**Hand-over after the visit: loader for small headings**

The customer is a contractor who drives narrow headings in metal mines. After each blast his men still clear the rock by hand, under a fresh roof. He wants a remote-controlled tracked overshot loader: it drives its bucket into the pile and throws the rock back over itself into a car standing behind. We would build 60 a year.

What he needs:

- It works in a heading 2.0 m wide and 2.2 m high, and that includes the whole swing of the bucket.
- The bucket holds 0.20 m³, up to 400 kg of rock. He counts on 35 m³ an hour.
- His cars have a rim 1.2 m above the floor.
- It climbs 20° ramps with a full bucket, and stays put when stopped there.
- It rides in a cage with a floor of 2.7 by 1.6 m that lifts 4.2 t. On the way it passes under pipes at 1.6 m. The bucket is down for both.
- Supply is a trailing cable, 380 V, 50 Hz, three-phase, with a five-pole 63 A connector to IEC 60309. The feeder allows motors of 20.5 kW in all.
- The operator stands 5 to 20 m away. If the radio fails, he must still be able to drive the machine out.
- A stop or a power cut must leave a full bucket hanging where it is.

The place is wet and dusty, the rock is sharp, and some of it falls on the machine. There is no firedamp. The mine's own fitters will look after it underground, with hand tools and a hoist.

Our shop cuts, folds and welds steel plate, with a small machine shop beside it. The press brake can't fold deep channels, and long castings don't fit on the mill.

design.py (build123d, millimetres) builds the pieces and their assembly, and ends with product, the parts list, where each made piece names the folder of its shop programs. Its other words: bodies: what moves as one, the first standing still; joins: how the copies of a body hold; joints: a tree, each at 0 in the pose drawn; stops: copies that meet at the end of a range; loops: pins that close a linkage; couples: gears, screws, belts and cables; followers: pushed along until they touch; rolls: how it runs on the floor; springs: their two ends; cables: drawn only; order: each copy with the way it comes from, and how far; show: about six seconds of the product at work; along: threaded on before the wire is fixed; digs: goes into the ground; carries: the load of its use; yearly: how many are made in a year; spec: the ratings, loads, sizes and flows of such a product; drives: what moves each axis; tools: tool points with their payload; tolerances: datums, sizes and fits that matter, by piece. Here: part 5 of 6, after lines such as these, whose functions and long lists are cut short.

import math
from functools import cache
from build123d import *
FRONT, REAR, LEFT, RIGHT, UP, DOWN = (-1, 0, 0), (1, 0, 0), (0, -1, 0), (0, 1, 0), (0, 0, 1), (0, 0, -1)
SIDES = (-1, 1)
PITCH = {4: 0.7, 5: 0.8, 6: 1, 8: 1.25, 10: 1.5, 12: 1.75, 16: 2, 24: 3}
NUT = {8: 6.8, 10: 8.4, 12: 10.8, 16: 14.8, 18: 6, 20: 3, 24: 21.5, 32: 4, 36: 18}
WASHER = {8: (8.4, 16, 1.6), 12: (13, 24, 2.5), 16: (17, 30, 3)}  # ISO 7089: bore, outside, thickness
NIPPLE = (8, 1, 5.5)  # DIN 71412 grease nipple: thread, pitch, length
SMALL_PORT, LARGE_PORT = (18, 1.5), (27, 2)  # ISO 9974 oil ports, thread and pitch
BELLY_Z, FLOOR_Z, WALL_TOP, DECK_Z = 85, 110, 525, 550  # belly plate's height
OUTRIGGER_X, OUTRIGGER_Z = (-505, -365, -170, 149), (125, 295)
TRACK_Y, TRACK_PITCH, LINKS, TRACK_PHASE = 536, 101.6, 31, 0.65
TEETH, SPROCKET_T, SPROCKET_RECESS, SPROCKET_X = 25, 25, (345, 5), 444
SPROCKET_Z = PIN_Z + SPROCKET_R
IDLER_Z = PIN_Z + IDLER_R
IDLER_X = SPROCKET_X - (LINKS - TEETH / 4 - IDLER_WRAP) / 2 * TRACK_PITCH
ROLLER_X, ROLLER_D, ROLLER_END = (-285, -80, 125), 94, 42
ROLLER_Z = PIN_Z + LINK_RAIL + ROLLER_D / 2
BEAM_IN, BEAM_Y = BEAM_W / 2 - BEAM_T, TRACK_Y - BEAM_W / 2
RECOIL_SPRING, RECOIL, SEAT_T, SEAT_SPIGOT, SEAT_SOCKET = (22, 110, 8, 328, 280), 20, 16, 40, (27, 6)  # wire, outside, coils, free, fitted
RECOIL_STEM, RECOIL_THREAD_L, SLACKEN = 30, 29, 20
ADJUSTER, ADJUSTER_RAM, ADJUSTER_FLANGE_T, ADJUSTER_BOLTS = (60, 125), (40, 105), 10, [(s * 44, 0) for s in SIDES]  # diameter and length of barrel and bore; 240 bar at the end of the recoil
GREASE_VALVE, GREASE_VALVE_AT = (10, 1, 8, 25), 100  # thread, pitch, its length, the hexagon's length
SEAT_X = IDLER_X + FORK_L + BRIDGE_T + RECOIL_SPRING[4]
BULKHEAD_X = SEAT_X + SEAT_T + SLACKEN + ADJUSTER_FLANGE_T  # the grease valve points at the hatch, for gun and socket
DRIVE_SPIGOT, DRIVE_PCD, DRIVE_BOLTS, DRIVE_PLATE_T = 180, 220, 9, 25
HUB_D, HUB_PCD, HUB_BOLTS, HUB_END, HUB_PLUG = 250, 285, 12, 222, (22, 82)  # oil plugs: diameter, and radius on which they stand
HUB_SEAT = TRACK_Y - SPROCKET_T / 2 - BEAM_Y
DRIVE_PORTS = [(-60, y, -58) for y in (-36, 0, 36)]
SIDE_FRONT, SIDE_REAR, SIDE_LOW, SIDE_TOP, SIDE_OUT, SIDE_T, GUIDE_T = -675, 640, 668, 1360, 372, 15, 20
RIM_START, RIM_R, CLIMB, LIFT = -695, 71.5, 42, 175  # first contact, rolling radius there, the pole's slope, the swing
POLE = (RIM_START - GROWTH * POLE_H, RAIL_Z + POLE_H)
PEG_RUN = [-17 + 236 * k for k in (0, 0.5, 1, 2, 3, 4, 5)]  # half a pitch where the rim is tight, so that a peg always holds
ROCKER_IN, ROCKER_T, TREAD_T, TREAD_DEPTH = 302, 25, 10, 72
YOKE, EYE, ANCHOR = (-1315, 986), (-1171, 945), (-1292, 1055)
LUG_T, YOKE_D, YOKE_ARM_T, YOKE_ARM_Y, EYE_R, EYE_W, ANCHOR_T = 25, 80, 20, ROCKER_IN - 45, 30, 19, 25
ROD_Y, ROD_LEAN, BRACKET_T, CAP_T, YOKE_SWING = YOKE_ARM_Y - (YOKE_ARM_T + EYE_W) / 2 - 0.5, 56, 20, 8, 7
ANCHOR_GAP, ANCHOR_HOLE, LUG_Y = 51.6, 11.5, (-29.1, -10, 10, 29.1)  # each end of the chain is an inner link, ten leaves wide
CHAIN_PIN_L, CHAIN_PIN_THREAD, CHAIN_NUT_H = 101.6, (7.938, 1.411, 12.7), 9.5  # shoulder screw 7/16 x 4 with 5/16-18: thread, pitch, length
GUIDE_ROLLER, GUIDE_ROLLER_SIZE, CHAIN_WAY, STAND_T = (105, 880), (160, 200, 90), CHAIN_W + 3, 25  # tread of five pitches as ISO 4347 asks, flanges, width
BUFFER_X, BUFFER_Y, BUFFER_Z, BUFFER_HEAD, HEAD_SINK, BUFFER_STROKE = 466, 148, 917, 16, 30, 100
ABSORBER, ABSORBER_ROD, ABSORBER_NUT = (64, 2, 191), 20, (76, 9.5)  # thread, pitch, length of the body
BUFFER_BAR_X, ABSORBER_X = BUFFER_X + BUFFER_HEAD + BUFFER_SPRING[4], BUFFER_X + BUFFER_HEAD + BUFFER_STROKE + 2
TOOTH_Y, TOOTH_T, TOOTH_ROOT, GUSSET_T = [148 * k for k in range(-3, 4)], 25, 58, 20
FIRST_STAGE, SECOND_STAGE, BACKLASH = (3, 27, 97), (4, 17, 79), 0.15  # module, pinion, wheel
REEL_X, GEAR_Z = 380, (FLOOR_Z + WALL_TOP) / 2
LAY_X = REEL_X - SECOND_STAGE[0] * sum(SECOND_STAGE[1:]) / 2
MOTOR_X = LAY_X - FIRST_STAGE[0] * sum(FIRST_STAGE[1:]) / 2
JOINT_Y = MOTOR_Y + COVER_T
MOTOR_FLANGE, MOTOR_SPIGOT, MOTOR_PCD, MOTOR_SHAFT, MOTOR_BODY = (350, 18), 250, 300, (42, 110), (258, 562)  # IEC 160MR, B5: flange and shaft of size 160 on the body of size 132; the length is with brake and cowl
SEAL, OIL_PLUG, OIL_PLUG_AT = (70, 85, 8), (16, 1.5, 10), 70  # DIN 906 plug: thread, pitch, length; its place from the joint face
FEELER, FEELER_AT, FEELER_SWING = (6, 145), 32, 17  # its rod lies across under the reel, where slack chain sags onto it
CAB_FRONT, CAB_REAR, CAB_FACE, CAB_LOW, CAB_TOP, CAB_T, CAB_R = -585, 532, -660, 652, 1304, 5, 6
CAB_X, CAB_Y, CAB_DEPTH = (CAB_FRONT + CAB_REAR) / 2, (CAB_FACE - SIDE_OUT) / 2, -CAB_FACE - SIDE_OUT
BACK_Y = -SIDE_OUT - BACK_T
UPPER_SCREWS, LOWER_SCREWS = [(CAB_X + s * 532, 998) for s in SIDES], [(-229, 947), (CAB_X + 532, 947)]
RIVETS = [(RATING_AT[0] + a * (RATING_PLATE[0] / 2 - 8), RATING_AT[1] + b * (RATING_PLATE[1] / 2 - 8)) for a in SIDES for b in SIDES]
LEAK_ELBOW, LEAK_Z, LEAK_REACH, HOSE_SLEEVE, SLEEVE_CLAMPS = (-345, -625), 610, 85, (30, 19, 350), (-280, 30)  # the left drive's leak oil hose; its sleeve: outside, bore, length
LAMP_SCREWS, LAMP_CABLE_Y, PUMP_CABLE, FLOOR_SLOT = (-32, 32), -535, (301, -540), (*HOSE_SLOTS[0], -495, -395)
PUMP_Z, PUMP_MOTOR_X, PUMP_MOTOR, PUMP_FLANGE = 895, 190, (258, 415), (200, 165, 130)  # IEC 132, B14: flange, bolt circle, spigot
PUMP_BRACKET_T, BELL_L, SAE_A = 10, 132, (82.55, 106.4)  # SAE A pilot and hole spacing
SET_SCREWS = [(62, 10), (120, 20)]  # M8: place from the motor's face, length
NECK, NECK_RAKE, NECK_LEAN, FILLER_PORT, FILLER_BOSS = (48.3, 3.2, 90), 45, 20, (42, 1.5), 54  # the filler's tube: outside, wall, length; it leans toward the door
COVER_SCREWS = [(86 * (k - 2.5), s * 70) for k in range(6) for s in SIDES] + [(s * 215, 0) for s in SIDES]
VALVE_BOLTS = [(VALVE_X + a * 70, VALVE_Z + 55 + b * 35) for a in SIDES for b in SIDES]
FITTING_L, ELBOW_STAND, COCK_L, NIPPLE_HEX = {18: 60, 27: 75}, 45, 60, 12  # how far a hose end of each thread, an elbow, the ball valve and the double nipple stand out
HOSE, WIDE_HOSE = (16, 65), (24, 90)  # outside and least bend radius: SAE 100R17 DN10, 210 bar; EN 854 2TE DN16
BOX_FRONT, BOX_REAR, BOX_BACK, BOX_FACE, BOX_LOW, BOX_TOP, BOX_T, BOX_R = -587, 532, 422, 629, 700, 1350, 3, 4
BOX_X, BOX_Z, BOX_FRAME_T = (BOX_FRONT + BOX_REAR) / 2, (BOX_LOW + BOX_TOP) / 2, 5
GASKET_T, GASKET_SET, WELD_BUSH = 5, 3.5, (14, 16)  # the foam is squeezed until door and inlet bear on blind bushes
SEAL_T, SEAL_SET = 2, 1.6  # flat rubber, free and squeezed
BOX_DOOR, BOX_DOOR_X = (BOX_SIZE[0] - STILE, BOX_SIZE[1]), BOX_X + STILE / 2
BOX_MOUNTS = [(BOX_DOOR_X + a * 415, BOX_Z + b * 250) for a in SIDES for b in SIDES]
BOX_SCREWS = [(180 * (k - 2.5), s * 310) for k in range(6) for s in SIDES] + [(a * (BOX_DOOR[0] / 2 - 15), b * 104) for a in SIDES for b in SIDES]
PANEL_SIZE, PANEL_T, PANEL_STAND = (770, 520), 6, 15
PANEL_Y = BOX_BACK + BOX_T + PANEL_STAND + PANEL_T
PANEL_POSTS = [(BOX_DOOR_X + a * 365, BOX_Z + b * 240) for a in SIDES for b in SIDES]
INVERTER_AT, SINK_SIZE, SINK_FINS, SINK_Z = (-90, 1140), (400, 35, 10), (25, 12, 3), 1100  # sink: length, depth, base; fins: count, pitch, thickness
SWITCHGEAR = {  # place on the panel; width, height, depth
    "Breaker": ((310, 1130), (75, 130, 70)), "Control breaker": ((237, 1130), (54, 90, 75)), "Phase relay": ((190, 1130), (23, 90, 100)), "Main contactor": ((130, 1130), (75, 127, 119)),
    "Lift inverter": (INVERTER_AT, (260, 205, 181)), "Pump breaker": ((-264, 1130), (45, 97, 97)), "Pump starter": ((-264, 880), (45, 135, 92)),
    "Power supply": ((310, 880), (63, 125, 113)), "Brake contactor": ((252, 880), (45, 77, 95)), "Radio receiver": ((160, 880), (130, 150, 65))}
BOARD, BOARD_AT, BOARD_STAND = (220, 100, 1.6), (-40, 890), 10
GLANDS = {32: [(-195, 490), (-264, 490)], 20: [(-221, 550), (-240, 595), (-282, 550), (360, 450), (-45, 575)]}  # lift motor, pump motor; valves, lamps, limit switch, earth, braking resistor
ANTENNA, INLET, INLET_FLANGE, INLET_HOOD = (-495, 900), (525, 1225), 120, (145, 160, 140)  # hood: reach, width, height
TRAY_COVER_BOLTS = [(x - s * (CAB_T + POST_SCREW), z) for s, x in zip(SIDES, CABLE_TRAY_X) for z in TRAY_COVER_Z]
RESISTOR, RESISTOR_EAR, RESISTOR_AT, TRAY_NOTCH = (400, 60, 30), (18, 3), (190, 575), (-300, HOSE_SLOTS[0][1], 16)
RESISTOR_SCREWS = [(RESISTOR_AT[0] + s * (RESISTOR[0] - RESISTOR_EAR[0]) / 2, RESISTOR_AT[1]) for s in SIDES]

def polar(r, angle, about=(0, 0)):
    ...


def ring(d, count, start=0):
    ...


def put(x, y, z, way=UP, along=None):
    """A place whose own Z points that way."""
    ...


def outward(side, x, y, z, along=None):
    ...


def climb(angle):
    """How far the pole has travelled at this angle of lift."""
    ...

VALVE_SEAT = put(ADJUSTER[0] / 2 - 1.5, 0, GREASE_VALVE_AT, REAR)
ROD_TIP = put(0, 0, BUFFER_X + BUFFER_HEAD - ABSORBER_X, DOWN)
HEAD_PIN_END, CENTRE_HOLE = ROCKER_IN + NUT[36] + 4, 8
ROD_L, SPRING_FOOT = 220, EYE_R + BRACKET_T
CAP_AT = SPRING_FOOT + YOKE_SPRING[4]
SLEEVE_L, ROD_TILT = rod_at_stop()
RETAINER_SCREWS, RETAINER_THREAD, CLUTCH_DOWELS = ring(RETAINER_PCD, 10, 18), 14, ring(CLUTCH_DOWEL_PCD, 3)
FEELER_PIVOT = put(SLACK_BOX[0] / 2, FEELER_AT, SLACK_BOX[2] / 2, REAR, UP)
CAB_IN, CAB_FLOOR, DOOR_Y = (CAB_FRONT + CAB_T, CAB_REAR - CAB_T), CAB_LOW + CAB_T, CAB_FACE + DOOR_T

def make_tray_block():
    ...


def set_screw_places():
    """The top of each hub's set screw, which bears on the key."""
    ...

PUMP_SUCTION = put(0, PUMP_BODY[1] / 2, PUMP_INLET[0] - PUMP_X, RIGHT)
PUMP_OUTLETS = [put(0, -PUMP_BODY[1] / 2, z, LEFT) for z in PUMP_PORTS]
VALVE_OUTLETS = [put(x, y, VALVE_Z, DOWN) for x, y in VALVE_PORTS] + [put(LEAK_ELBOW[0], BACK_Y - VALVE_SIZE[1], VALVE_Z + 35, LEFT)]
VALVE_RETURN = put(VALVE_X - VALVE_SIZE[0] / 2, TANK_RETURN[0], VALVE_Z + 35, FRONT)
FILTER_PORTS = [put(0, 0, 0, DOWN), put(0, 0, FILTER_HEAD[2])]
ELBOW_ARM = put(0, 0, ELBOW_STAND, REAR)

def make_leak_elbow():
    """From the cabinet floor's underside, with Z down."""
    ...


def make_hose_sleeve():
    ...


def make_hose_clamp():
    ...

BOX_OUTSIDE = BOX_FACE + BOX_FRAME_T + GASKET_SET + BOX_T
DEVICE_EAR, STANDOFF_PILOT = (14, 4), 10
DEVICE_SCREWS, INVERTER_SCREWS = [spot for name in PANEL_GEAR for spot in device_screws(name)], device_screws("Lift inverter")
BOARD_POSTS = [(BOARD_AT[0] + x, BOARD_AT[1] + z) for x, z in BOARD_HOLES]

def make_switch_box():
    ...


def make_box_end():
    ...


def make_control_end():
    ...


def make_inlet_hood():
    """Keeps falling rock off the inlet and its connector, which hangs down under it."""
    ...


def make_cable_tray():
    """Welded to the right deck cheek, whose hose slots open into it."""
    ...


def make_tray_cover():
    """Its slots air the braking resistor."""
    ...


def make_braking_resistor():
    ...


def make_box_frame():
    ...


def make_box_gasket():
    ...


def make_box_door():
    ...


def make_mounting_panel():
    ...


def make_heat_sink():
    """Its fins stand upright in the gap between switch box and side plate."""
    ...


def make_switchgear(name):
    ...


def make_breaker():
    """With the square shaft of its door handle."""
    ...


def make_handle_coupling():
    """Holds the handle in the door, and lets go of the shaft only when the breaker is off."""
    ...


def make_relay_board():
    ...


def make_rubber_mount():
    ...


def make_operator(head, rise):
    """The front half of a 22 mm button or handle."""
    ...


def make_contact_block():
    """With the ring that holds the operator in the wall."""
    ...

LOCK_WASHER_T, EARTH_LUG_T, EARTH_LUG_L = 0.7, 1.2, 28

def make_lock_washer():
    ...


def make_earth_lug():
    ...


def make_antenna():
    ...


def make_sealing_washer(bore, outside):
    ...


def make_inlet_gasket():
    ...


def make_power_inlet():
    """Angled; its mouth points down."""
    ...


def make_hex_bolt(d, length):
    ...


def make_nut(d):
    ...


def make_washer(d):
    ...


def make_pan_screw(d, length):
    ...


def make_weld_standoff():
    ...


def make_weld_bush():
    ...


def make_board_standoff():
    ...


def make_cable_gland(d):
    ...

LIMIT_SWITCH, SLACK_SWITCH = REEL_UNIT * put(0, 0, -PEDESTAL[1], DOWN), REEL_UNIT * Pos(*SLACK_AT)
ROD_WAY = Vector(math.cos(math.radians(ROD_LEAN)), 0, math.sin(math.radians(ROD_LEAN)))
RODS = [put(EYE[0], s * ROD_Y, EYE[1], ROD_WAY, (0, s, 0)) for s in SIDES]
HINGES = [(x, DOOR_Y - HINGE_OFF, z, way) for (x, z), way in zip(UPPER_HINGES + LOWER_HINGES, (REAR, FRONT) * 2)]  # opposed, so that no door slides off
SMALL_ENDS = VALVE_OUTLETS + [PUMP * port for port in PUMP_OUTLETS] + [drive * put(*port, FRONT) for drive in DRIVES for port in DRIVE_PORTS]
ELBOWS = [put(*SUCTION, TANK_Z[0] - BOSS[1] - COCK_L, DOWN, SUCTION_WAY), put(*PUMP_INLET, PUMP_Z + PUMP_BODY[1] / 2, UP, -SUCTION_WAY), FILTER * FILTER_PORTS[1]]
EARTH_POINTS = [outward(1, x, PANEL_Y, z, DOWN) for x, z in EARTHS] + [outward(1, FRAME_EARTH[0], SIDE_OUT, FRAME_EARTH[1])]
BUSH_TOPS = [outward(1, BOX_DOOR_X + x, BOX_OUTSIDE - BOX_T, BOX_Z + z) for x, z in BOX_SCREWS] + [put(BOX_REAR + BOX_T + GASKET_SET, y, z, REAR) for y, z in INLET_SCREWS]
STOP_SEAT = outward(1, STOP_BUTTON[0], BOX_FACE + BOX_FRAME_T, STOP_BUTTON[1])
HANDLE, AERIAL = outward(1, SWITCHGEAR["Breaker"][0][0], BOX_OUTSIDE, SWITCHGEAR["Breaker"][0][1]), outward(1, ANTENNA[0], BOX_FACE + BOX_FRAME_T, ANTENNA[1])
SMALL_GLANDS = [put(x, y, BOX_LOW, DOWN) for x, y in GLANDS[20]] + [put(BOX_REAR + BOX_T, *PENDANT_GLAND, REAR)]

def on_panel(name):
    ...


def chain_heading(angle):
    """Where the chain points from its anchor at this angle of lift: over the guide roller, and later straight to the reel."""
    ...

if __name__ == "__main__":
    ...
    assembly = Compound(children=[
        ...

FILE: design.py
        put(*LEAK_ELBOW, CAB_LOW, DOWN) * make_leak_elbow(),  # Leak elbow-1

        Pos(*LEAK_ELBOW, CAB_FLOOR) * make_nut(SMALL_PORT[0]),  # Elbow nut-1
        put(LEAK_ELBOW[0] + LEAK_REACH - 32, LEAK_ELBOW[1], LEAK_Z, REAR) * make_hose_sleeve(),  # Hose sleeve-1
        *[put(x, LEAK_ELBOW[1], LEAK_Z, REAR) * make_hose_clamp() for x in SLEEVE_CLAMPS],  # Hose clamp

        make_switch_box(),  # Switch box-1
        put(BOX_FRONT - BOX_T, 0, 0, REAR) * make_box_end(),  # Box end-1
        put(BOX_REAR, 0, 0, REAR) * make_control_end(),  # Control end-1
        put(BOX_REAR + BOX_T, *INLET, REAR) * make_inlet_hood(),  # Inlet hood-1
        outward(1, BOX_DOOR_X, BOX_FACE, BOX_Z) * make_box_frame(),  # Box frame-1
        outward(1, BOX_DOOR_X, BOX_FACE + BOX_FRAME_T, BOX_Z) * make_box_gasket(),  # Box gasket-1
        outward(1, BOX_DOOR_X, BOX_OUTSIDE - BOX_T, BOX_Z) * make_box_door(),  # Box door-1
        *[place * make_weld_bush() for place in BUSH_TOPS],  # Weld bush
        *[place * Pos(0, 0, BOX_T) * make_pan_screw(6, 12) for place in BUSH_TOPS[:len(BOX_SCREWS)]],  # Box screw
        *[outward(1, x, SIDE_OUT, z) * make_rubber_mount() for x, z in BOX_MOUNTS],  # Rubber mount
        *[put(x, SIDE_OUT - SIDE_T, z, LEFT) * make_washer(12) for x, z in BOX_MOUNTS],  # Mount washer
        *[put(x, SIDE_OUT - SIDE_T - WASHER[12][2], z, LEFT) * make_hex_bolt(12, 30) for x, z in BOX_MOUNTS],  # Mount bolt
        *[outward(1, x, BOX_BACK + BOX_T, z) * make_hex_bolt(12, 16) for x, z in BOX_MOUNTS],  # Box bolt
        put(0, PANEL_Y, 0, LEFT) * make_mounting_panel(),  # Mounting panel-1
        *[outward(1, x, BOX_BACK + BOX_T, z) * make_weld_standoff() for x, z in PANEL_POSTS],  # Panel standoff
        *[outward(1, x, PANEL_Y, z) * make_pan_screw(6, 16) for x, z in PANEL_POSTS],  # Panel screw
        *[place * make_lock_washer() for place in EARTH_POINTS],  # Earth lock washer
        *[place * Pos(0, 0, LOCK_WASHER_T) * make_earth_lug() for place in EARTH_POINTS],  # Earth lug
        *[place * Pos(0, 0, LOCK_WASHER_T + EARTH_LUG_T) * make_pan_screw(6, 10) for place in EARTH_POINTS],  # Earth screw
        on_panel("Breaker") * make_breaker(),  # Breaker-1
        on_panel("Main contactor") * make_switchgear("Main contactor"),  # Main contactor-1
        on_panel("Control breaker") * make_switchgear("Control breaker"),  # Control breaker-1
        on_panel("Phase relay") * make_switchgear("Phase relay"),  # Phase relay-1
        outward(1, INVERTER_AT[0], BOX_BACK + BOX_T, INVERTER_AT[1]) * make_switchgear("Lift inverter"),  # Lift inverter-1
        Pos(INVERTER_AT[0], BOX_BACK, SINK_Z) * make_heat_sink(),  # Heat sink-1
        *[outward(1, x, BOX_BACK + BOX_T + DEVICE_EAR[1], z) * make_pan_screw(5, 16) for x, z in INVERTER_SCREWS],  # Inverter screw
        on_panel("Brake contactor") * make_switchgear("Brake contactor"),  # Brake contactor-1
        on_panel("Pump breaker") * make_switchgear("Pump breaker"),  # Pump breaker-1
        on_panel("Pump starter") * make_switchgear("Pump starter"),  # Pump starter-1
        on_panel("Power supply") * make_switchgear("Power supply"),  # Power supply-1
        on_panel("Radio receiver") * make_switchgear("Radio receiver"),  # Radio receiver-1
        *[outward(1, x, PANEL_Y + DEVICE_EAR[1], z) * make_pan_screw(5, 12) for x, z in DEVICE_SCREWS],  # Device screw
        outward(1, BOARD_AT[0], PANEL_Y + BOARD_STAND, BOARD_AT[1]) * make_relay_board(),  # Relay board-1
        *[outward(1, x, PANEL_Y, z) * make_board_standoff() for x, z in BOARD_POSTS],  # Board standoff
        *[outward(1, x, PANEL_Y + BOARD_STAND + BOARD[2], z) * make_pan_screw(4, 8) for x, z in BOARD_POSTS],  # Board screw
        *[place * make_sealing_washer(22, 29) for place in (STOP_SEAT, HANDLE)],  # Button seal
        HANDLE * Pos(0, 0, SEAL_SET) * make_operator(60, 36),  # Breaker handle-1
        HANDLE * Pos(0, 0, -BOX_T) * make_handle_coupling(),  # Handle coupling-1
        STOP_SEAT * Pos(0, 0, SEAL_SET) * make_operator(40, 39),  # Stop button-1
        STOP_SEAT * make_contact_block(),  # Stop contacts-1
        AERIAL * make_sealing_washer(12, 26),  # Antenna seal-1
        AERIAL * Pos(0, 0, SEAL_SET) * make_antenna(),  # Antenna-1
        AERIAL * put(0, 0, -BOX_FRAME_T, DOWN) * make_nut(12),  # Antenna nut-1
        put(BOX_REAR + BOX_T, *INLET, REAR) * make_inlet_gasket(),  # Inlet gasket-1
        put(BOX_REAR + BOX_T + GASKET_SET, *INLET, REAR) * make_power_inlet(),  # Power inlet-1
        *[place * Pos(0, 0, DEVICE_EAR[1]) * make_pan_screw(6, 12) for place in BUSH_TOPS[len(BOX_SCREWS):]],  # Inlet screw
        *[put(x, y, BOX_LOW, DOWN) * make_cable_gland(32) for x, y in GLANDS[32]],  # Large gland
        *[Pos(x, y, BOX_LOW + BOX_T) * make_nut(32) for x, y in GLANDS[32]],  # Large gland nut
        *[place * make_cable_gland(20) for place in SMALL_GLANDS],  # Small gland
        *[place * put(0, 0, -BOX_T, DOWN) * make_nut(20) for place in SMALL_GLANDS],  # Small gland nut
        make_cable_tray(),  # Cable tray-1
        *[put(x, BOX_FACE, z, LEFT, UP if x > 0 else DOWN) * make_tray_block() for x, z in TRAY_COVER_BOLTS],  # Cover block
        put(0, BOX_FACE + CAB_T, 0, LEFT) * make_tray_cover(),  # Tray cover-1
        *[outward(1, x, BOX_FACE + CAB_T, z) * make_hex_bolt(8, 16) for x, z in TRAY_COVER_BOLTS],  # Tray cover bolt
        Pos(*RESISTOR_AT, DECK_Z + CAB_T) * make_braking_resistor(),  # Braking resistor-1
        *[Pos(x, y, DECK_Z + CAB_T + RESISTOR_EAR[1]) * make_pan_screw(5, 8) for x, y in RESISTOR_SCREWS],  # Resistor screw
    ])


# ---------------------------------------------------------------- Product

RED, BLACK, SLATE, GREEN = "#e2381c paint", "#1b1c1e paint", "#2b2b2f paint", "#66705f paint"
S235, S355, WEAR, C45, ALLOY, GEAR_STEEL = "mild steel S235", "structural steel S355", "wear steel 450 HB", "steel C45", "alloy steel 42CrMo4", "case-hardening steel 16MnCr5"


def made(material, finish, *names, folder=None):
    return {name: {"folder": folder or name.lower().replace(" ", "_"), "material": material, "finish": finish} for name in names}


def standard(what, *names, finish="zinc steel"):
    return {name: {"bought": what, "finish": finish} for name in names}


def unit(what, material, finish, grams, *threads):
    return {"bought": what, "material": material, "finish": finish, "grams": grams} | ({"threads": [t for group in threads for t in group]} if threads else {})


def threads(places, d, depth, pitch=None, male=False):
    """Threads that run from each place down its -Z."""
    return [{"male": male, "d": d, "pitch": pitch or PITCH[d], "from": spot(place), "to": spot(place, -depth)} for place in places]


def spot(place, z=0):
    return [round(v, 3) for v in (place * Pos(0, 0, z)).position]


def copies(name, last, first=1):
    return [f"{name}-{k}" for k in range(first, last + 1)]


def share(name, each, k):
    """The copies of one side: k is 1 on the left and 2 on the right."""
    return copies(name, each * k, each * (k - 1) + 1)


def one(*names, k=1):
    return [f"{name}-{k}" for name in names]


def joined(how, base, *others):
    return [[other, base, how] for other in others]


def step(what, way=None, travel=0, **more):
    """Puts one copy, or a list of them, from that way."""
    return {"put": [what] if isinstance(what, str) else what} | ({"from": list(way), "travel": travel} if way else {}) | more


def built(name, *steps):
    return {"group": name, "steps": list(steps)}


def way_of(place):
    return tuple(round(v, 5) for v in place.z_axis.direction)


ORIGIN, TRAVEL_DRIVE = [Pos()], "hydraulic travel drive 4 t: piston motor 16 to 32 cc that shifts by its own pressure, planetary reducer 53 : 1, 5000 N m, brake 2400 N m"
LIFT_MOTOR_NAME = "brake motor IEC 160MR B5 for inverter duty, oil-tight flange, 380 V, 13 kW S3, 1460 rpm, 85 N m, spring brake 150 N m with rectifier and hand release"
PUMP_MOTOR_NAME = "induction motor IEC 132M B14, 380 V, 7.5 kW, 1450 rpm"
PUMP_NAME, ROLLER_NAME, HINGE_NAME = "tandem gear pump SAE A, 3/4 inch keyed shaft, 2 x 8 cc, 210 bar", "track roller for 101.6 pitch, sealed for life", "weld-on bullet hinge 10 x 90"
UNIT_NAME, LEAF_CHAIN = "square flange ball bearing, 65 bore, 149 between the bolts", "leaf chain BL1066, 81 pitches with inner end links, 347 kN"
LAY_NAME, OUT_NAME = "taper roller bearing 30209, 45 x 85 x 20.75", "taper roller bearing 30214, 70 x 125 x 26.25"
STOP_NAME = "mushroom emergency stop for a 22 mm hole, latching, 2 NC, IP66"
LIMIT_NAME = "geared cam limit switch 5 : 1 with flange and fork, 4 NC contacts with positive opening, 24 V 2 A, IP66"
SLACK_NAME = "position switch EN 50041 with rod lever and spring return, 1 NC with positive opening at 12 degrees, 24 V 2 A, IP67"
ADJUSTER_NAME = "grease cylinder for a track adjuster, ram 40, stroke 75, 600 bar, with flange"
HANDLE_NAME = "door-coupling rotary handle for a 22 mm hole, interlocked, for padlocks, IP66"
ABSORBER_NAME = "hydraulic shock absorber M64x2, self-compensating, stroke 102, 4.5 kJ a stroke, rod tapped M12"
GLAND_NAMES = {32: "mining cable gland M32 with O-ring, for 14 to 19 mm", 20: "mining cable gland M20 with O-ring, for 7 to 12 mm"}
BARREL, BARREL_NUT = threads(ORIGIN, 22, 14, 1.5, True), threads([Pos(0, 0, -BOX_FRAME_T)], 22, 12, 1.5)
LAMP_THREADS = [put(0, y, 0, DOWN) for y in LAMP_SCREWS]

# All screws of the structure and its covers go in with medium thread lock
PIECES = (
    made(S355, BLACK, "Belly plate", "Front wall", "Cross wall", "Rear wall", "Pin flag", "Frame wall", "Motor wall", "Outrigger", "Coupler plate", "Beam end", "Tension bulkhead", "Track guide", "Guide bar",
         "Roller saddle", "Beam doubler", "Beam rib", "Beam band", "Spring seat", "Track skid", "Drive plate", "Drive guard", "Fork arm", "Fork bridge", "Recoil rod", "Gearbox cover", "Reel pedestal", "Reel flange",
         "Reel lug", "Cable eye", "Rear hatch", "Cowl guard", "Cowl flange", "Cowl end", "Left beam half", "Right beam half")
    | made(S355, RED, "Nose plate", "Nose cheek", "Deck", "Guide plate", "Deck cheek", "Left side plate", "Right side plate", "Roller stand", "Buffer bar", "Buffer shelf", "Buffer end", "Rocker plate",
           "Left head lug", "Right head lug", "Cross tube", "Spring bracket", "Yoke tube", "Yoke arm", "Anchor lug", "Middle lug", "Spring cap", "Stop sleeve", "Bucket gusset", "Buffer head", "Buffer guide",
           "Buffer sleeve", "Lock bar", "Handrail")
    | made(S355, SLATE, "Bucket hood", "Left bucket cheek", "Right bucket cheek")
    | made(WEAR, SLATE, "Bucket floor", "Hood strip", "Left bucket wing", "Right bucket wing", "Corner wear plate", "Bucket lip", "Bucket tooth")
    | made(WEAR, RED, "Rocker tread", "Rail", "Catch horn", "Catch stud", "Rub strip")
    | made(S235, RED, "Cabinet shell", "Cabinet back", "Door frame", "Cabinet rim", "Cabinet lid", "Fixed panel", "Upper door", "Lower door", "Hose tray",
           "Tray post", "Cable tray", "Tray cover", "Lamp guard", "Guard cheek", "Lamp cup", "Lamp bezel", "Switch box", "Box end", "Control end", "Inlet hood", "Box frame", "Box door")
    | made(S235, BLACK, "Beam hatch", "Tank shell", "Tank top", "Tank back", "Tank front", "Tank end", "Tank boss", "Pump bracket",
           "Tank cover", "Filler neck", "Filler boss") | made(S235, "steel", "Tank baffle", "Return pipe", "Suction pipe")
    | made(S235, RED, "Tray block", "Cover block", folder="tray_block") | made(C45, "steel", "Clutch hub", "Clutch retainer") | made(WEAR, "steel", "Clutch plate") | made("cork", "cork", "Tank gasket")
    | made(S235, "zinc steel", "Mounting panel", "Pinion washer", "Deck shim") | made("aluminium 6063-T6", "black anodised aluminium", "Heat sink")
    | made(C45, BLACK, "Track shoe", "Sprocket") | made(C45, RED, "Rail peg") | made(C45, "steel", "Guide roller", "Bearing spacer", "Seal collar")
    | made(ALLOY, "steel", "Roller pin", "Coupler pin", "Idler axle", "Reel shaft") | made(ALLOY, RED, "Head pin") | made(ALLOY, BLACK, "Reel hub")
    | made(GEAR_STEEL, "steel", "Motor pinion", "Layshaft", "Lay wheel", "Reel wheel")
    | made("ductile iron", BLACK, "Idler") | made("cast iron", BLACK, "Gearbox case")
    | made("phosphor bronze", "bronze", "Idler bush", "Roller bush", "Yoke bush", folder="bronze_bush")
    | made("spring steel", BLACK, "Recoil spring") | made("spring steel", RED, "Buffer spring", "Yoke spring")
    | made("aluminium 5052-H32", "black paint", "Rating plate") | made("foam", "black", "Box gasket", "Inlet gasket") | made("FR4", "green", "Relay board")
    | standard("ISO4017 M16x50", "Foot bolt", "Deck bolt") | standard("ISO4017 M16x45", "Motor bolt", "Unit bolt") | standard("ISO4017 M16x40", "Pinion bolt with thread lock")
    | standard("ISO4017 M16x35", "Side bolt", finish=RED) | standard("ISO4017 M16x60", "Buffer bolt", finish=RED) | standard("ISO7089 M16", "Side washer", "Buffer washer", finish=RED)
    | standard("ISO4026 M8x10", "Motor hub screw", finish=BLACK) | standard("ISO4026 M8x20", "Pump hub screw", finish=BLACK)
    | standard("ISO4017 M10x35", "Adjuster bolt") | standard("ISO4762 M16x55", "Plate screw", finish=BLACK) | standard("ISO7040 M24", "Recoil nut") | standard("ISO7089 M12", "Mount washer", "Eye washer")
    | standard("ISO4017 M12x45", "Drive bolt") | standard("ISO4017 M12x35", "Valve bolt") | standard("ISO4017 M12x30", "Bracket bolt", "Flag bolt", "Mount bolt", "Rear hatch bolt")
    | standard("ISO4017 M12x25", "Tank bolt", "Lock bolt") | standard("ISO4017 M12x20", "Cabinet bolt", "Cowl bolt") | standard("ISO4017 M12x16", "Box bolt")
    | standard("ISO4017 M10x25", "Tray bolt") | standard("ISO7040 M10", "Tray nut") | standard("ISO7040 M8", "Guard nut") | standard("ISO4032 M12", "Antenna nut")
    | standard("ISO4017 M8x16", "Lid bolt") | standard("ISO7089 M8", "Lid washer") | standard("ISO4017 M8x20", "Limit bolt")
    | standard("ISO4017 M8x16", "Post bolt", "Tray cover bolt", finish=RED) | standard("ISO4017 M8x20", "Guard bolt", finish=RED) | standard("ISO4017 M6x16", "Tank cover bolt")
    | standard("ISO4762 M12x40", "Sprocket screw", finish=BLACK) | standard("ISO10642 M12x30", "Roller screw", "Buffer screw", finish=BLACK) | standard("ISO4762 M10x30", "Case screw", "Pump screw")
    | standard("ISO4762 M10x40", "Bell screw") | standard("ISO4762 M6x20", "Bezel screw", finish=RED) | standard("ISO7040 M16", "Spring nut", finish=RED)
    | standard("ISO7040 M12", "Eye nut", finish=RED)
    | standard("ISO7045 M8x12", "Hatch screw", finish=BLACK) | standard("ISO7045 M8x12", "Door screw") | standard("ISO7045 M6x16", "Work lamp screw", "Panel screw")
    | standard("ISO7045 M6x20", "Tail lamp screw") | standard("ISO7045 M6x12", "Box screw", "Inlet screw") | standard("ISO7045 M6x10", "Earth screw")
    | standard("ISO7045 M5x12", "Device screw") | standard("ISO7045 M5x16", "Inverter screw") | standard("ISO7045 M4x8", "Board screw") | standard("ISO2338 10x28", "Case dowel", finish="steel")
    | standard("ISO7045 M5x50", "Slack switch screw") | standard("ISO7045 M5x8", "Resistor screw") | standard("ISO10642 M6x20", "Retainer screw") | standard("ISO2338 10x24", "Clutch dowel", finish="steel")
    | {"Travel motor": unit(TRAVEL_DRIVE, "cast iron", BLACK, 27000, threads([Pos(x, y, 0) * Rot(180, 0, 0) for x, y in ring(DRIVE_PCD, DRIVE_BOLTS)], 12, 22),
                            threads([put(*port, FRONT) for port in DRIVE_PORTS], SMALL_PORT[0], 14, SMALL_PORT[1])),
       "Travel hub": unit(TRAVEL_DRIVE, "steel", BLACK, 31000, threads([Pos(x, y, HUB_SEAT) for x, y in ring(HUB_PCD, HUB_BOLTS)], 12, 20.5)),
       "Track chain": unit("track chain, 101.6 pitch, 31 links, with master pin", "steel", BLACK, 48000),
       "Track roller": unit(ROLLER_NAME, "steel", BLACK, 5200),
       "Adjuster cylinder": unit(ADJUSTER_NAME, "steel", BLACK, 1950, threads([Pos(x, y, ADJUSTER_FLANGE_T) for x, y in ADJUSTER_BOLTS], 10, ADJUSTER_FLANGE_T),
                                 threads([VALVE_SEAT], GREASE_VALVE[0], GREASE_VALVE[2], GREASE_VALVE[1])),
       "Adjuster ram": unit(ADJUSTER_NAME, "steel", "chrome", 1050),
       "Grease valve": unit("track adjuster grease valve M10x1 with nipple and bleed, 600 bar", "steel", "zinc steel", 48, threads(ORIGIN, GREASE_VALVE[0], GREASE_VALVE[2], GREASE_VALVE[1], True)),
       "Clutch spring": unit("disc spring DIN 2093 C, 200 x 102 x 5.5, free height 12.5, 36100 N", "spring steel", "blackened steel", 1000),
       "Clutch lining": unit("friction disc 230 x 161 x 1.5, sintered bronze on steel, friction 0.12 in oil", "sintered bronze", "bronze", 235),
       "Roller axle": unit(ROLLER_NAME, "steel", BLACK, 1100, threads([put(0, 0, s * (BEAM_IN - 0.1), (0, 0, s)) for s in SIDES], 12, 24.9)),
       "Lift motor": unit(LIFT_MOTOR_NAME, "aluminium", BLACK, 66000), "Lift motor rotor": unit(LIFT_MOTOR_NAME, "steel", "steel", 26000, threads([Pos(0, 0, MOTOR_SHAFT[1])], 16, 36)),
       "Lay bearing cup": unit(LAY_NAME, "bearing steel", "steel", 158), "Lay bearing cone": unit(LAY_NAME, "bearing steel", "steel", 322),
       "Reel bearing cup": unit(OUT_NAME, "bearing steel", "steel", 412), "Reel bearing cone": unit(OUT_NAME, "bearing steel", "steel", 838),
       "Bearing unit housing": unit(UNIT_NAME, "cast iron", BLACK, 4700), "Bearing unit ring": unit(UNIT_NAME, "bearing steel", "steel", 850),
       "Shaft seal": unit("rotary shaft seal 70 x 85 x 8, type A, nbr", "rubber NBR", "black", 33), "Lay shim": unit("shim ring 45 x 55 x 1", "steel", "steel", 6),
       "Lay key": unit("parallel key DIN6885 A 14 x 9 x 36, steel C45", C45, "steel", 33), "Wheel key": unit("parallel key DIN6885 A 20 x 12 x 56, steel C45", C45, "steel", 97),
       "Reel key": unit("parallel key DIN6885 A 18 x 11 x 100, steel C45", C45, "steel", 149),
       "Oil plug": unit("taper screw plug DIN906 M16x1.5, steel, hexagon socket 8", "steel", "zinc steel", 12.3, threads(ORIGIN, OIL_PLUG[0], OIL_PLUG[2], OIL_PLUG[1], True)),
       "Breather plug": unit("breather plug M16x1.5 with taper thread and dipstick", "steel", "zinc steel", 45, threads(ORIGIN, OIL_PLUG[0], OIL_PLUG[2] + 1, OIL_PLUG[1], True)),
       "Driver pin": unit("spring pin ISO8752 8 x 36", "spring steel", "blackened steel", 8), "Axle pin": unit("spring pin ISO8752 8 x 65", "spring steel", "blackened steel", 15),
       "Idler seal": unit("rotary shaft seal 60 x 80 x 8, type AS with dust lip, nbr", "rubber NBR", "black", 39),
       "Grease nipple": unit("grease nipple M8x1, DIN 71412 A, straight", "steel", "zinc steel", 4.4, threads(ORIGIN, NIPPLE[0], NIPPLE[2], NIPPLE[1], True)),
       "Drain plug": unit("screw plug DIN908 M27x2, steel, hexagon socket 12", "steel", "zinc steel", 80, threads(ORIGIN, 27, 14, 2, True)),
       "Chain end": unit(LEAF_CHAIN, "steel", "blackened steel", 2650), "Chain dead turn": unit(LEAF_CHAIN, "steel", "blackened steel", 4900),
       "Shock absorber": unit(ABSORBER_NAME, "steel", "blackened steel", 3300, threads([Pos(0, 0, ABSORBER[2])], ABSORBER[0], ABSORBER[2], ABSORBER[1], True)),
       "Absorber rod": unit(ABSORBER_NAME, "steel", "chrome", 450, threads([ROD_TIP], 12, 20)),
       "Absorber nut": unit("slotted lock ring M64x2", "steel", "blackened steel", 90, threads([Pos(0, 0, ABSORBER_NUT[1])], ABSORBER[0], ABSORBER_NUT[1], ABSORBER[1])),
       "Head nut": unit("thin nut ISO8675 M36x1.5", "steel", RED, 220, threads([Pos(0, 0, NUT[36])], 36, NUT[36], 1.5)),
       "Eye bolt": unit("eye bolt DIN444 B M16x220", "steel", RED, 400, threads([Pos(0, 0, ROD_L)], 16, 57, male=True)),
       "Eye pin": unit("shoulder screw 16 x 40, M12, ISO 7379, 12.9", "alloy steel", RED, 108, threads([Pos(0, 0, -4)], 12, 14, male=True)),
       "Chain pin": unit("shoulder screw 7/16 x 4 inch, 5/16-18, 12.9", "alloy steel", RED, 94,
                         threads([Pos(0, 0, -CHAIN_PIN_L)], CHAIN_PIN_THREAD[0], CHAIN_PIN_THREAD[2], CHAIN_PIN_THREAD[1], True)),
       "Chain nut": unit("all-metal flange lock nut 5/16-18", "steel", RED, 8, threads([Pos(0, 0, CHAIN_NUT_H)], CHAIN_PIN_THREAD[0], CHAIN_NUT_H, CHAIN_PIN_THREAD[1])),
       "Hinge pin": unit(HINGE_NAME, "steel", RED, 36), "Hinge socket": unit(HINGE_NAME, "steel", RED, 26),
       "Rivet": unit("blind rivet 4 x 8, dome, aluminium, grip 3 to 5", "aluminium", "aluminium", 0.5) | {"set": True},
       "Work lamp": unit("LED work lamp 24 V 36 W, IP67", "aluminium", "clear", 900, threads(LAMP_THREADS, 6, 14)),
       "Tail lamp module": unit("LED lamp module 24 V 10 W", "aluminium", "aluminium", 320, threads(LAMP_THREADS, 6, 12)),
       "Lamp glass": unit("toughened glass disc 116 x 8", "glass", "clear", 210),
       "Breather cap": unit("tank breather M27x2, 10 micron", "steel", "zinc steel", 130, threads(ORIGIN, 27, 14, 2, True)),
       "Filler cap": unit("knurled filler cap M42x1.5 with NBR seal", "aluminium", "aluminium", 150, threads(ORIGIN, FILLER_PORT[0], 14, FILLER_PORT[1], True)),
       "Suction strainer": unit("suction strainer M27x2, 125 micron, 50 l/min", "stainless steel", "steel", 220, threads(ORIGIN, 27, 15, 2, True)),
       "Tank bush": unit("steel weld bush 14 x 16, blind M6", "steel", BLACK, 17, threads(ORIGIN, 6, 12)),
       "Pump motor": unit(PUMP_MOTOR_NAME, "cast iron", GREEN, 52000, threads([Pos(x, y, 0) for x, y in ring(PUMP_FLANGE[1], 4, 45)], 10, 20)),
       "Pump motor rotor": unit(PUMP_MOTOR_NAME, "steel", "steel", 20000),
       "Coupling": unit("jaw coupling size 28/38, 65 x 90, 160 N m, keyed bores 38 and 3/4 inch with set screws", "steel", "steel", 1650,
                        *[threads([place], 8, length) for place, (_, length) in zip(set_screw_places(), SET_SCREWS)]),
       "Bell housing": unit("bell housing IEC 132 B14 to SAE A, 132 long", "aluminium", "aluminium", 2300, threads([Pos(x, y, BELL_L) for x, y in ring(SAE_A[1], 2, 90)], 10, 22)),
       "Gear pump": unit(PUMP_NAME, "aluminium", "aluminium", 5600, threads([PUMP_SUCTION], 27, 18, 2), threads(PUMP_OUTLETS, 18, 14, 1.5)),
       "Pump shaft": unit(PUMP_NAME, "steel", "steel", 220),
       "Valve bank": unit("valve bank: 2 solenoid valves 4/3 size 6 with open centre (P, A and B to T), 24 V 30 W, 2 relief valves 210 bar", "steel", BLACK, 22000, threads(VALVE_OUTLETS, 18, 14, 1.5),
                          threads([VALVE_RETURN], 27, 18, 2), threads([put(x, BACK_Y, z, RIGHT) for x, z in VALVE_BOLTS], 12, 17)),
       "Return filter": unit("spin-on return filter 60 l/min, 10 micron", "aluminium", "white paint", 2200, threads(FILTER_PORTS, 27, 18, 2)),
       "Double nipple": unit("adjustable double nipple M27x2, sealed", "steel", "zinc steel", 140, threads([Pos(), put(0, 0, NIPPLE_HEX, DOWN)], 27, 15, 2, True)),
       "Sight glass": unit("oil sight glass M27x2", "brass", "brass", 70, threads(ORIGIN, 27, 15, 2, True)),
       "Suction valve": unit("ball valve DN20, M27x2 male and female", "brass", "nickel-plated", 380, threads(ORIGIN, 27, 15, 2, True), threads([Pos(0, 0, COCK_L)], 27, 18, 2)),
       "Hose elbow": unit("hose end DN16 with swivel nut on an adjustable elbow M27x2", "steel", "zinc steel", 480, threads(ORIGIN, 27, 15, 2, True)),
       "Leak elbow": unit("bulkhead bend DN10, M18x1.5, with hose tails", "brass", "brass", 110, threads(ORIGIN, 18, 40, 1.5, True)),
       "Elbow nut": unit("thin nut M18x1.5", "brass", "brass", 12, threads([Pos(0, 0, NUT[18])], 18, NUT[18], 1.5)),
       "Hose clamp": unit("worm-drive hose clamp 20 to 32, 9 wide", "steel", "zinc steel", 14), "Hose sleeve": unit("rubber guard hose 19 x 30, 350 long", "rubber", "black", 190),
       "Pressure hose end": unit("hose end DN10 with swivel nut on a sealed stud M18x1.5, 330 bar", "steel", "zinc steel", 150, threads(ORIGIN, 18, 12, 1.5, True)),
       "Return hose end": unit("hose end DN16 with swivel nut on a sealed stud M27x2", "steel", "zinc steel", 320, threads(ORIGIN, 27, 15, 2, True)),
       "Rubber mount": unit("rubber buffer mount 75 x 50 M12, two tapped holes", "rubber", "black", 520, threads([put(0, 0, 0, DOWN), Pos(0, 0, BOX_BACK - SIDE_OUT)], 12, 15)),
       "Panel standoff": unit("steel weld standoff 18 x 15 with pilot, blind M6", "steel", RED, 29, threads([Pos(0, 0, PANEL_STAND)], 6, 12)),
       "Weld bush": unit("steel weld bush 14 x 16, blind M6", "steel", RED, 17, threads(ORIGIN, 6, 12)),
       "Limit switch": unit(LIMIT_NAME, "aluminium", "yellow paint", 1100), "Limit switch shaft": unit(LIMIT_NAME, "steel", "steel", 90),
       "Slack switch": unit(SLACK_NAME, "zinc", "yellow paint", 330), "Slack feeler": unit(SLACK_NAME, "steel", "zinc steel", 60),
       "Earth lock washer": unit("toothed lock washer DIN6798 A 6.4", "steel", "zinc steel", 0.4), "Earth lug": unit("crimp ring lug 10 mm2, M6", "copper", "tin", 5),
       "Grommet": unit("rubber grommet for a 30 hole in 5 plate, bore 17", "rubber", "black", 8), "Lamp grommet": unit("one-lip rubber grommet for a 30 hole, bore 22", "rubber", "black", 4),
       "Slot edging": unit("rubber edge trim for 5 plate, 0.6 m", "rubber", "black", 35),
       "Board standoff": unit("brass spacer M4, 10 long, with stud", "brass", "brass", 4, threads([Pos(0, 0, BOARD_STAND)], 4, 7), threads(ORIGIN, 4, 8, male=True)),
       "Breaker": unit("moulded-case circuit breaker, 3 poles, 380 V 63 A, with rotary drive and shaft", "PA6", "grey plastic", 950),
       "Breaker handle": unit(HANDLE_NAME, "PA6", "red plastic", 70, BARREL), "Handle coupling": unit(HANDLE_NAME, "PA6", "grey plastic", 30, threads(ORIGIN, 22, 12, 1.5)),
       "Main contactor": unit("contactor, 3 poles and 3 NO, 380 V 65 A, coil 24 V", "PA6", "grey plastic", 1400),
       "Lift inverter": unit("cold-plate vector inverter for hoists, 380 V 18.5 kW, 38 A, 68 A for 2 s, 97.5 % efficient, with brake chopper, brake control and safe torque off", "aluminium", "grey plastic", 5300),
       "Braking resistor": unit("braking resistor 20 ohm 800 W in an aluminium case, with thermal switch, IP65", "aluminium", "aluminium", 1350),
       "Brake contactor": unit("contactor, 3 poles and 1 NO, 380 V 9 A, coil 24 V with varistor", "PA6", "grey plastic", 480),
       "Control breaker": unit("miniature circuit breaker, 3 poles, 380 V 4 A", "PA6", "grey plastic", 340),
       "Phase relay": unit("phase sequence and phase failure relay, 380 V, 1 changeover contact", "PA6", "grey plastic", 130),
       "Pump breaker": unit("motor circuit breaker, 380 V 13 to 18 A, instant trip at 230 A, 50 kA", "PA6", "grey plastic", 350),
       "Pump starter": unit("motor starter with overload relay, 380 V 18 A, coil 24 V", "PA6", "grey plastic", 650),
       "Power supply": unit("power supply 380 V to 24 V 10 A, 240 W, with input fuses", "aluminium", "aluminium", 1000),
       "Radio receiver": unit("radio remote receiver 433 MHz, 24 V 5 W, 8 outputs, start and stop relays", "ABS", "yellow plastic", 650),
       "Stop button": unit(STOP_NAME, "PA6", "red plastic", 35, BARREL), "Stop contacts": unit(STOP_NAME, "PA6", "grey plastic", 30, BARREL_NUT),
       "Antenna": unit("puck antenna 433 MHz, M12 stud, IK10, IP67", "ABS", "black plastic", 130, threads(ORIGIN, 12, 18, male=True)),
       "Antenna seal": unit("sealing washer 12 x 26 x 2, EPDM", "rubber EPDM", "black", 1), "Button seal": unit("sealing washer 22 x 29 x 2, EPDM", "rubber EPDM", "black", 0.7),
       "Lamp seal": unit("sealing washer 104 x 116 x 2, EPDM", "rubber EPDM", "black", 5),
       "Power inlet": unit("angled panel inlet IEC 60309, 5 poles, 380 V 63 A, IP67", "PA6", "red plastic", 850),
       "Large gland": unit(GLAND_NAMES[32], "brass", "nickel-plated", 130, threads(ORIGIN, 32, 8, 1.5, True)),
       "Large gland nut": unit(GLAND_NAMES[32], "brass", "nickel-plated", 8, threads([Pos(0, 0, NUT[32])], 32, NUT[32], 1.5)),
       "Small gland": unit(GLAND_NAMES[20], "brass", "nickel-plated", 45, threads(ORIGIN, 20, 8, 1.5, True)),
       "Small gland nut": unit(GLAND_NAMES[20], "brass", "nickel-plated", 4, threads([Pos(0, 0, NUT[20])], 20, NUT[20], 1.5))})
PIECES["Head pin"]["threads"] = threads([Pos(0, 0, HEAD_PIN_END)], 36, HEAD_PIN_END - ROCKER_IN - 3, 1.5, True) + threads([put(0, 0, -HEAD_PIN_END, DOWN)], 36, HEAD_PIN_END - ROCKER_IN + LUG_T - 3, 1.5, True)

BODIES = {
    "frame": [],
    "rocker": [copy for k in (1, 2) for copy in one("Rocker plate", "Rocker tread", "Catch stud", "Spring bracket", "Head nut", "Yoke spring", "Corner wear plate", "Bucket gusset", k=k)]
    + [f"{hand} {name}-1" for hand in ("Left", "Right") for name in ("head lug", "bucket cheek", "bucket wing")]
    + one("Cross tube", "Head pin", "Bucket floor", "Bucket hood", "Hood strip", "Bucket lip") + copies("Bucket tooth", len(TOOTH_Y)),
    "yoke": one("Yoke tube", "Chain pin", "Chain nut") + ["Grease nipple-4"] + [copy for k in (1, 2) for copy in one("Yoke bush", "Yoke arm", "Anchor lug", "Middle lug", "Eye pin", "Eye washer", "Eye nut", k=k)],
    "chain": ["Chain end-1"],
    "feeler": ["Slack feeler-1"],
    "guide roller": ["Guide roller-1", *copies("Roller bush", 2)],
    "reel": one("Reel shaft", "Reel key", "Wheel key", "Reel wheel", "Bearing spacer", "Reel hub", "Chain dead turn", "Bearing unit ring", "Driver pin", "Limit switch shaft")
    + ["Chain pin-2", "Chain nut-2", *copies("Reel lug", len(LUG_Y)), *copies("Reel flange", 2), *copies("Reel bearing cone", 2)],
    "layshaft": one("Layshaft", "Lay key", "Lay wheel", "Lay shim", "Clutch hub", "Clutch plate", "Clutch spring", "Clutch retainer") + copies("Lay bearing cone", 2)
    + copies("Clutch lining", 2) + copies("Clutch dowel", len(CLUTCH_DOWELS)) + copies("Retainer screw", len(RETAINER_SCREWS)),
    "lift rotor": one("Lift motor rotor", "Motor pinion", "Pinion washer", "Pinion bolt with thread lock"),
    "pump rotor": one("Pump motor rotor", "Coupling", "Motor hub screw", "Pump hub screw", "Pump shaft"),
    "upper door": ["Upper door-1", *copies("Hinge socket", 2)],
    "lower door": one("Lower door", "Rating plate") + copies("Hinge socket", 4, 3) + copies("Rivet", len(RIVETS))}

CROSS_WALLS, SIDE_WALLS, TANK_ENDS = one("Front wall", "Cross wall"), one("Motor wall", "Frame wall"), one("Tank front", "Tank end")
JOINS = (

    joined("weld", "Belly plate-1", *CROSS_WALLS, *SIDE_WALLS) + joined("weld", "Front wall-1", *copies("Nose plate", 2))
    + joined("weld", "Rear wall-1", "Cable eye-1", *copies("Coupler plate", 2))
    + [join for shelf in copies("Buffer shelf", 2) for join in joined("weld", shelf, "Buffer bar-1", *copies("Buffer end", 2))] + joined("weld", "Buffer bar-1", *copies("Buffer guide", 2))
    + joined("weld", "Deck-1", *copies("Rail", 2), *copies("Catch horn", 2), *copies("Guide plate", 2), *copies("Roller stand", 2))
    + joined("press", "Gearbox cover-1", "Lay bearing cup-1", "Reel bearing cup-1", "Shaft seal-1", *copies("Case dowel", 2))
    + joined("press", "Gearbox case-1", "Lay bearing cup-2", "Reel bearing cup-2") + joined("press", "Layshaft-1", "Clutch hub-1", *copies("Lay bearing cone", 2))
    + joined("press", "Clutch hub-1", *copies("Clutch dowel", len(CLUTCH_DOWELS))) + joined("weld", "Cowl guard-1", *one("Cowl flange", "Cowl end"))
    + joined("press", "Reel shaft-1", "Reel wheel-1", "Reel hub-1", "Bearing unit ring-1", "Driver pin-1", *copies("Reel bearing cone", 2))
    + joined("weld", "Reel hub-1", *copies("Reel lug", len(LUG_Y)), *copies("Reel flange", 2))
    + joined("press", "Guide roller-1", *copies("Roller bush", 2)) + joined("press", "Yoke tube-1", *copies("Yoke bush", 2))
    + joined("weld", "Yoke tube-1", *copies("Middle lug", 2), *copies("Yoke arm", 2), *copies("Anchor lug", 2))
    + joined("weld", "Bucket floor-1", "Bucket lip-1", "Bucket hood-1") + joined("weld", "Bucket hood-1", "Hood strip-1") + joined("weld", "Bucket lip-1", *copies("Bucket tooth", len(TOOTH_Y)))
    + joined("weld", "Cabinet shell-1", *one("Cabinet back", "Door frame", "Cabinet rim", "Fixed panel"), *copies("Tray block", 4, 3))
    + joined("weld", "Door frame-1", "Fixed panel-1", *copies("Hinge pin", 4)) + joined("weld", "Cabinet back-1", "Cabinet rim-1")
    + joined("weld", "Upper door-1", *copies("Hinge socket", 2)) + joined("weld", "Lower door-1", *copies("Hinge socket", 4, 3))
    + joined("weld", "Cabinet lid-1", "Handrail-1") + joined("weld", "Hose tray-1", *copies("Tray block", 2)) + joined("weld", "Lamp guard-1", *copies("Guard cheek", 2))
    + joined("weld", "Tank shell-1", "Tank back-1", *TANK_ENDS, *copies("Tank boss", 3, 2)) + joined("weld", "Tank front-1", *copies("Tank boss", 5, 4)) + joined("weld", "Tank back-1", *TANK_ENDS)
    + joined("weld", "Tank top-1", *one("Tank shell", "Tank back", "Tank boss"), *TANK_ENDS)
    + joined("weld", "Tank shell-1", *one("Tank baffle", "Suction pipe"), *copies("Tank bush", len(COVER_SCREWS))) + joined("weld", "Suction pipe-1", "Tank boss-6")
    + joined("weld", "Return pipe-1", *one("Tank front", "Tank baffle")) + joined("weld", "Tank back-1", "Tank baffle-1") + joined("weld", "Filler neck-1", *one("Tank front", "Filler boss"))
    + joined("weld", "Cable tray-1", "Deck cheek-2", *copies("Cover block", len(TRAY_COVER_BOLTS)))
    + joined("weld", "Switch box-1", *one("Box end", "Control end", "Box frame"), *copies("Panel standoff", 4)) + joined("weld", "Box frame-1", *one("Box end", "Control end"))
    + joined("weld", "Box frame-1", *copies("Weld bush", len(BOX_SCREWS))) + joined("weld", "Control end-1", "Inlet hood-1", *copies("Weld bush", len(BUSH_TOPS), len(BOX_SCREWS) + 1))
    + joined("press", "Hose sleeve-1", "Leak elbow-1") + joined("clamp", "Hose sleeve-1", *copies("Hose clamp", 2))
    + joined("weld", "Roller pin-1", "Pin flag-1") + joined("weld", "Coupler pin-1", "Pin flag-2") + joined("weld", "Lock bar-1", "Pin flag-3"))


def side_point(point):
    return [point[0], 0, point[1]]


def hinge(name, on, x, y, z, axis=RIGHT, **more):
    return {"name": name, "type": "hinge", "on": on, "moves": name, "at": [x, y, z], "axis": list(axis)} | more


def slide(name, x, y, z, stroke):
    return {"name": name, "type": "slide", "on": "frame", "moves": name, "at": [x, y, z], "axis": list(REAR), "range": [0, stroke]}


REEL_RATIO = -4  # degrees of the reel to one of the rocker; a mean, since the chain stacks on itself and the rim's lever grows
PASSING = 112
UPPER_SWING, LOWER_SWING, UNSCREWED = 193, 172, 3600  # the upper door leans on the lid's edge, past its centre; the lower rests on the track
JOINTS = [
    {"name": "lift", "type": "turn-slide", "on": "frame", "moves": "rocker", "at": side_point(POLE), "axis": side_point(polar(1, CLIMB)),
     "about": list(RIGHT), "range": {"slide": [0, math.ceil(climb(LIFT))], "turn": [0, LIFT]}, "lifts_off": True},
    hinge("yoke", "rocker", YOKE[0], 0, YOKE[1], range=[0, YOKE_SWING], holds_by="load"),
    hinge("chain", "yoke", ANCHOR[0], 0, ANCHOR[1]),
    hinge("guide roller", "frame", GUIDE_ROLLER[0], 0, GUIDE_ROLLER[1]),
    hinge("reel", "frame", REEL_X, JOINT_Y, GEAR_Z), hinge("layshaft", "frame", LAY_X, JOINT_Y, GEAR_Z), hinge("lift rotor", "frame", MOTOR_X, 0, GEAR_Z),
    hinge("pump rotor", "frame", PUMP_MOTOR_X, CAB_Y, PUMP_Z, REAR),
    hinge("feeler", "frame", *spot(SLACK_SWITCH * FEELER_PIVOT), FRONT, range=[0, FEELER_SWING], holds_by=one("Slack switch", "Slack feeler")),
    hinge("upper door", "frame", *HINGES[0][:3], FRONT, range=[0, UPPER_SWING], after={f"door screw {n}": UNSCREWED for n in (1, 2)}, holds_by=["Door screw-1", "Upper door-1"]),
    hinge("lower door", "frame", *HINGES[2][:3], REAR, range=[0, LOWER_SWING], after={f"door screw {n}": UNSCREWED for n in (3, 4)}, holds_by=["Door screw-3", "Lower door-1"])]
for n, (x, z) in enumerate(UPPER_SCREWS + LOWER_SCREWS, 1):
    BODIES[f"door screw {n}"] = [f"Door screw-{n}"]
    JOINTS.append(hinge(f"door screw {n}", "frame", x, CAB_FACE, z, LEFT, type="screw", pitch=PITCH[8], range=[0, UNSCREWED], comes_out=True))
COUPLES = [
    {"follows": "reel", "drive": "lift.turn", "ratio": REEL_RATIO, "cable": True},
    {"follows": "chain", "drive": "lift.turn", "ratio": round((chain_heading(0) - chain_heading(PASSING)) / PASSING - 1, 2), "cable": True},
    {"follows": "layshaft", "drive": "reel", "ratio": -SECOND_STAGE[2] / SECOND_STAGE[1], "between": ["Layshaft-1", "Reel wheel-1"]},
    {"follows": "lift rotor", "drive": "layshaft", "ratio": -FIRST_STAGE[2] / FIRST_STAGE[1], "between": ["Motor pinion-1", "Lay wheel-1"]}]
FOLLOWERS = [{"joint": "lift.slide", "between": ["Rocker tread-1", "Rail-1"], "toward": -1}]
STOPS, LOOPS, SPRINGS = [{"joint": "yoke", "at": 0, "between": ["Yoke arm-1", "Spring bracket-1"]}, {"joint": "yoke", "at": YOKE_SWING, "between": ["Stop sleeve-1", "Spring bracket-1"]},
                         {"joint": "feeler", "at": FEELER_SWING, "between": one("Slack feeler", "Belly plate")}], [], []

for k, s, side in ((1, -1, "left"), (2, 1, "right")):
    y, rod, rollers = s * TRACK_Y, RODS[k - 1], list(zip(share("Track roller", len(ROLLER_X), k), ROLLER_X))
    halves = one("Left beam half", "Right beam half", k=k)
    lug, cheek, wing = [f"{side.title()} {name}-1" for name in ("head lug", "bucket cheek", "bucket wing")]
    BODIES |= {f"{side} track": one("Travel hub", "Sprocket", k=k) + share("Sprocket screw", HUB_BOLTS, k),
               f"{side} fork": one("Idler axle", "Fork bridge", "Recoil spring", k=k) + share("Fork arm", 2, k) + share("Seal collar", 2, k) + share("Axle pin", 2, k),
               f"{side} ram": one("Adjuster ram", k=k),
               f"{side} idler": one("Idler", "Grease nipple", k=k) + share("Idler bush", 2, k) + share("Idler seal", 2, k),
               f"{side} spring rod": one("Eye bolt", "Spring cap", "Stop sleeve", "Spring nut", k=k),
               f"{side} buffer": one("Buffer head", "Buffer sleeve", "Buffer screw", "Absorber rod", "Buffer spring", k=k)}
    BODIES |= {f"{side} roller {n}": [roller] for n, (roller, x) in enumerate(rollers, 1)}
    JOINS += (joined("weld", SIDE_WALLS[k - 1], *CROSS_WALLS, f"Nose cheek-{k}", f"Drive guard-{k}", *share("Outrigger", len(OUTRIGGER_X), k)) + joined("weld", f"Drive guard-{k}", "Belly plate-1", f"Outrigger-{k * len(OUTRIGGER_X)}")
              + joined("weld", halves[k - 1], *one("Beam doubler", "Beam band", k=k), halves[2 - k]) + joined("weld", f"Beam doubler-{k}", *share("Beam rib", 2, k))
              + joined("weld", halves[2 - k], *share("Outrigger", len(OUTRIGGER_X), k))
              + [join for n, half in enumerate(halves, 2 * k - 1)
                 for join in joined("weld", half, *one("Beam end", "Tension bulkhead", "Track skid", k=k), *one("Track guide", "Guide bar", k=n), *share("Roller saddle", len(ROLLER_X), n))]
              + joined("weld", f"Track chain-{k}", *share("Track shoe", LINKS, k)) + joined("press", f"Idler-{k}", *share("Idler bush", 2, k), *share("Idler seal", 2, k))
              + joined("press", f"Idler axle-{k}", *share("Seal collar", 2, k), *share("Axle pin", 2, k)) + joined("weld", f"Fork bridge-{k}", *share("Fork arm", 2, k))
              + joined("weld", f"Rail-{k}", *share("Rail peg", len(PEG_RUN), k))
              + joined("weld", f"Rocker plate-{k}", lug, cheek, *one("Rocker tread", "Spring bracket", "Bucket gusset", k=k), *one("Cross tube", "Bucket floor", "Bucket hood"))
              + joined("weld", "Bucket hood-1", cheek, wing, f"Bucket gusset-{k}") + joined("weld", cheek, wing, "Bucket floor-1")
              + joined("weld", wing, f"Corner wear plate-{k}", "Bucket lip-1")
              + [one(*pair, k=k) + ["weld"] for pair in (("Buffer sleeve", "Buffer head"), ("Stop sleeve", "Spring cap"), ("Catch stud", "Rocker tread"), ("Rub strip", "Guide plate"),
                                                        ("Recoil rod", "Spring seat"))])
    JOINTS += [hinge(f"{side} track", "frame", SPROCKET_X, y, SPROCKET_Z, LEFT), slide(f"{side} fork", IDLER_X, y, IDLER_Z, RECOIL),
               hinge(f"{side} idler", f"{side} fork", IDLER_X, y, IDLER_Z, LEFT), hinge(f"{side} spring rod", "yoke", EYE[0], s * ROD_Y, EYE[1], range=[round(-YOKE_SWING - ROD_TILT, 1), 0]),
               slide(f"{side} buffer", BUFFER_X, s * BUFFER_Y, BUFFER_Z, BUFFER_STROKE),
               # A new track is taut as drawn; the ram goes further forward only as the track wears
               slide(f"{side} ram", BULKHEAD_X, y, IDLER_Z, SLACKEN) | {"holds_by": one("Adjuster cylinder", "Adjuster ram", k=k)},
               *[hinge(f"{side} roller {n}", "frame", x, y, ROLLER_Z, LEFT) for n, (roller, x) in enumerate(rollers, 1)]]
    COUPLES += [{"follows": f"{side} {wheel}", "drive": f"{side} track", "between": [copy, f"Sprocket-{k}"], "belt": f"Track chain-{k}"}
                for wheel, copy in [("idler", f"Idler-{k}"), *[(f"roller {n}", roller) for n, (roller, x) in enumerate(rollers, 1)]]]
    FOLLOWERS += [{"joint": f"{side} buffer", "between": [f"Buffer head-{k}", "Yoke tube-1"], "toward": -1}]
    STOPS += [{"joint": f"{side} fork", "at": 0, "between": one("Fork bridge", "Recoil nut", k=k)},
              {"joint": f"{side} fork", "at": RECOIL, "between": one("Fork bridge", "Recoil rod", k=k)},
              {"joint": f"{side} ram", "at": 0, "between": one("Adjuster ram", "Spring seat", k=k)},
              {"joint": f"{side} ram", "at": SLACKEN, "between": one("Adjuster ram", "Adjuster cylinder", k=k)},
              {"joint": f"{side} buffer", "at": 0, "between": one("Absorber rod", "Shock absorber", k=k)},
              {"joint": f"{side} buffer", "at": BUFFER_STROKE, "between": one("Buffer head", "Buffer guide", k=k)}]
    LOOPS += [{"between": [f"{side} spring rod", "rocker"], "type": "slot", "at": spot(rod, EYE_R + BRACKET_T / 2), "axis": list(RIGHT), "along": list(ROD_WAY)}]
    SPRINGS += [{"copy": f"Recoil spring-{k}", "from": [f"{side} fork", [SEAT_X - RECOIL_SPRING[4], y, IDLER_Z]], "to": ["frame", [SEAT_X, y, IDLER_Z]]},
                {"copy": f"Yoke spring-{k}", "from": ["rocker", spot(rod, SPRING_FOOT)], "to": [f"{side} spring rod", spot(rod, CAP_AT)]},
                {"copy": f"Buffer spring-{k}", "from": [f"{side} buffer", [BUFFER_X + BUFFER_HEAD, s * BUFFER_Y, BUFFER_Z]], "to": ["frame", [BUFFER_BAR_X, s * BUFFER_Y, BUFFER_Z]]}]


def routed(d, *corners, finish="black rubber", radius=0):
    points = [Vector(c) for c in corners]
    ways = [(b - a).normalized() for a, b in zip(points, points[1:])]
    through = [(points[0], ways[0])]
    for p, u, v in zip(points[1:], ways, ways[1:]):
        reach = (radius or 3.1 * d) * math.tan(math.radians(u.get_angle(v) / 2))
        through += [(p - u * reach, u), (p + v * reach, v)]
    return {"d": d, "finish": finish, "through": [["frame", list(p), list(u)] for p, u in through + [(points[-1], ways[-1])]]}


def hose(*corners, size=HOSE):
    return routed(size[0], *corners, radius=size[1])


def hose_tip(place, port=SMALL_PORT, beyond=0):
    return spot(place, FITTING_L[port[0]] + beyond)


def terminal(name, end, across=0, out=40):
    """A point on top (1) or under (-1) a piece of switchgear."""
    (x, z), size = SWITCHGEAR[name]
    return x + across, PANEL_Y + out, z + end * size[1] / 2


def bridged(d, a, level, b):
    """A wire between two terminals, by way of that height."""
    return routed(d, a, (*a[:2], level), (*b[:2], level), b)


SLOT_Y, BAY_Z, HOSE_Z, PORT_Y = SIDE_OUT - 4, 455, 440, -SMALL_ENDS[-1].position.Y
BOARD_WIRE_Y = PANEL_Y + BOARD_STAND + BOARD[2] + 5
BOARD_TERMINALS = {"supply": (82, -1), "valves": (-70, -1), "lamps": (-25, -1), "pendant": (30, -1), "starters": (-85, 1), "contactor": (-11, 1), "radio": (50, 1)}  # across the board; lower or upper edge


def on_board(name):
    x, edge = BOARD_TERMINALS[name]
    return BOARD_AT[0] + x, BOARD_WIRE_Y, BOARD_AT[1] + edge * (BOARD[1] / 2 - 2)


def to_left(x, y):
    """From a gland through the cable tray and the right hose slot, across the bay under the deck, to the left slot."""
    return (x, y, 585), (x, SLOT_Y, 585), (x, SLOT_Y, BAY_Z), (x, -SLOT_Y, BAY_Z), (x, -SLOT_Y, 557)


VALVE_TIPS, PUMP_TIPS, LEFT_TIPS, RIGHT_TIPS = [[hose_tip(end) for end in SMALL_ENDS[a:b]] for a, b in ((0, 8), (8, 10), (10, 13), (13, 16))]
TANK_ARM, PUMP_ARM, FILTER_ARM = [place * ELBOW_ARM for place in ELBOWS]
RETURN_TIP, FILTER_TIP = hose_tip(VALVE_RETURN, LARGE_PORT), hose_tip(FILTER_ARM, LARGE_PORT)
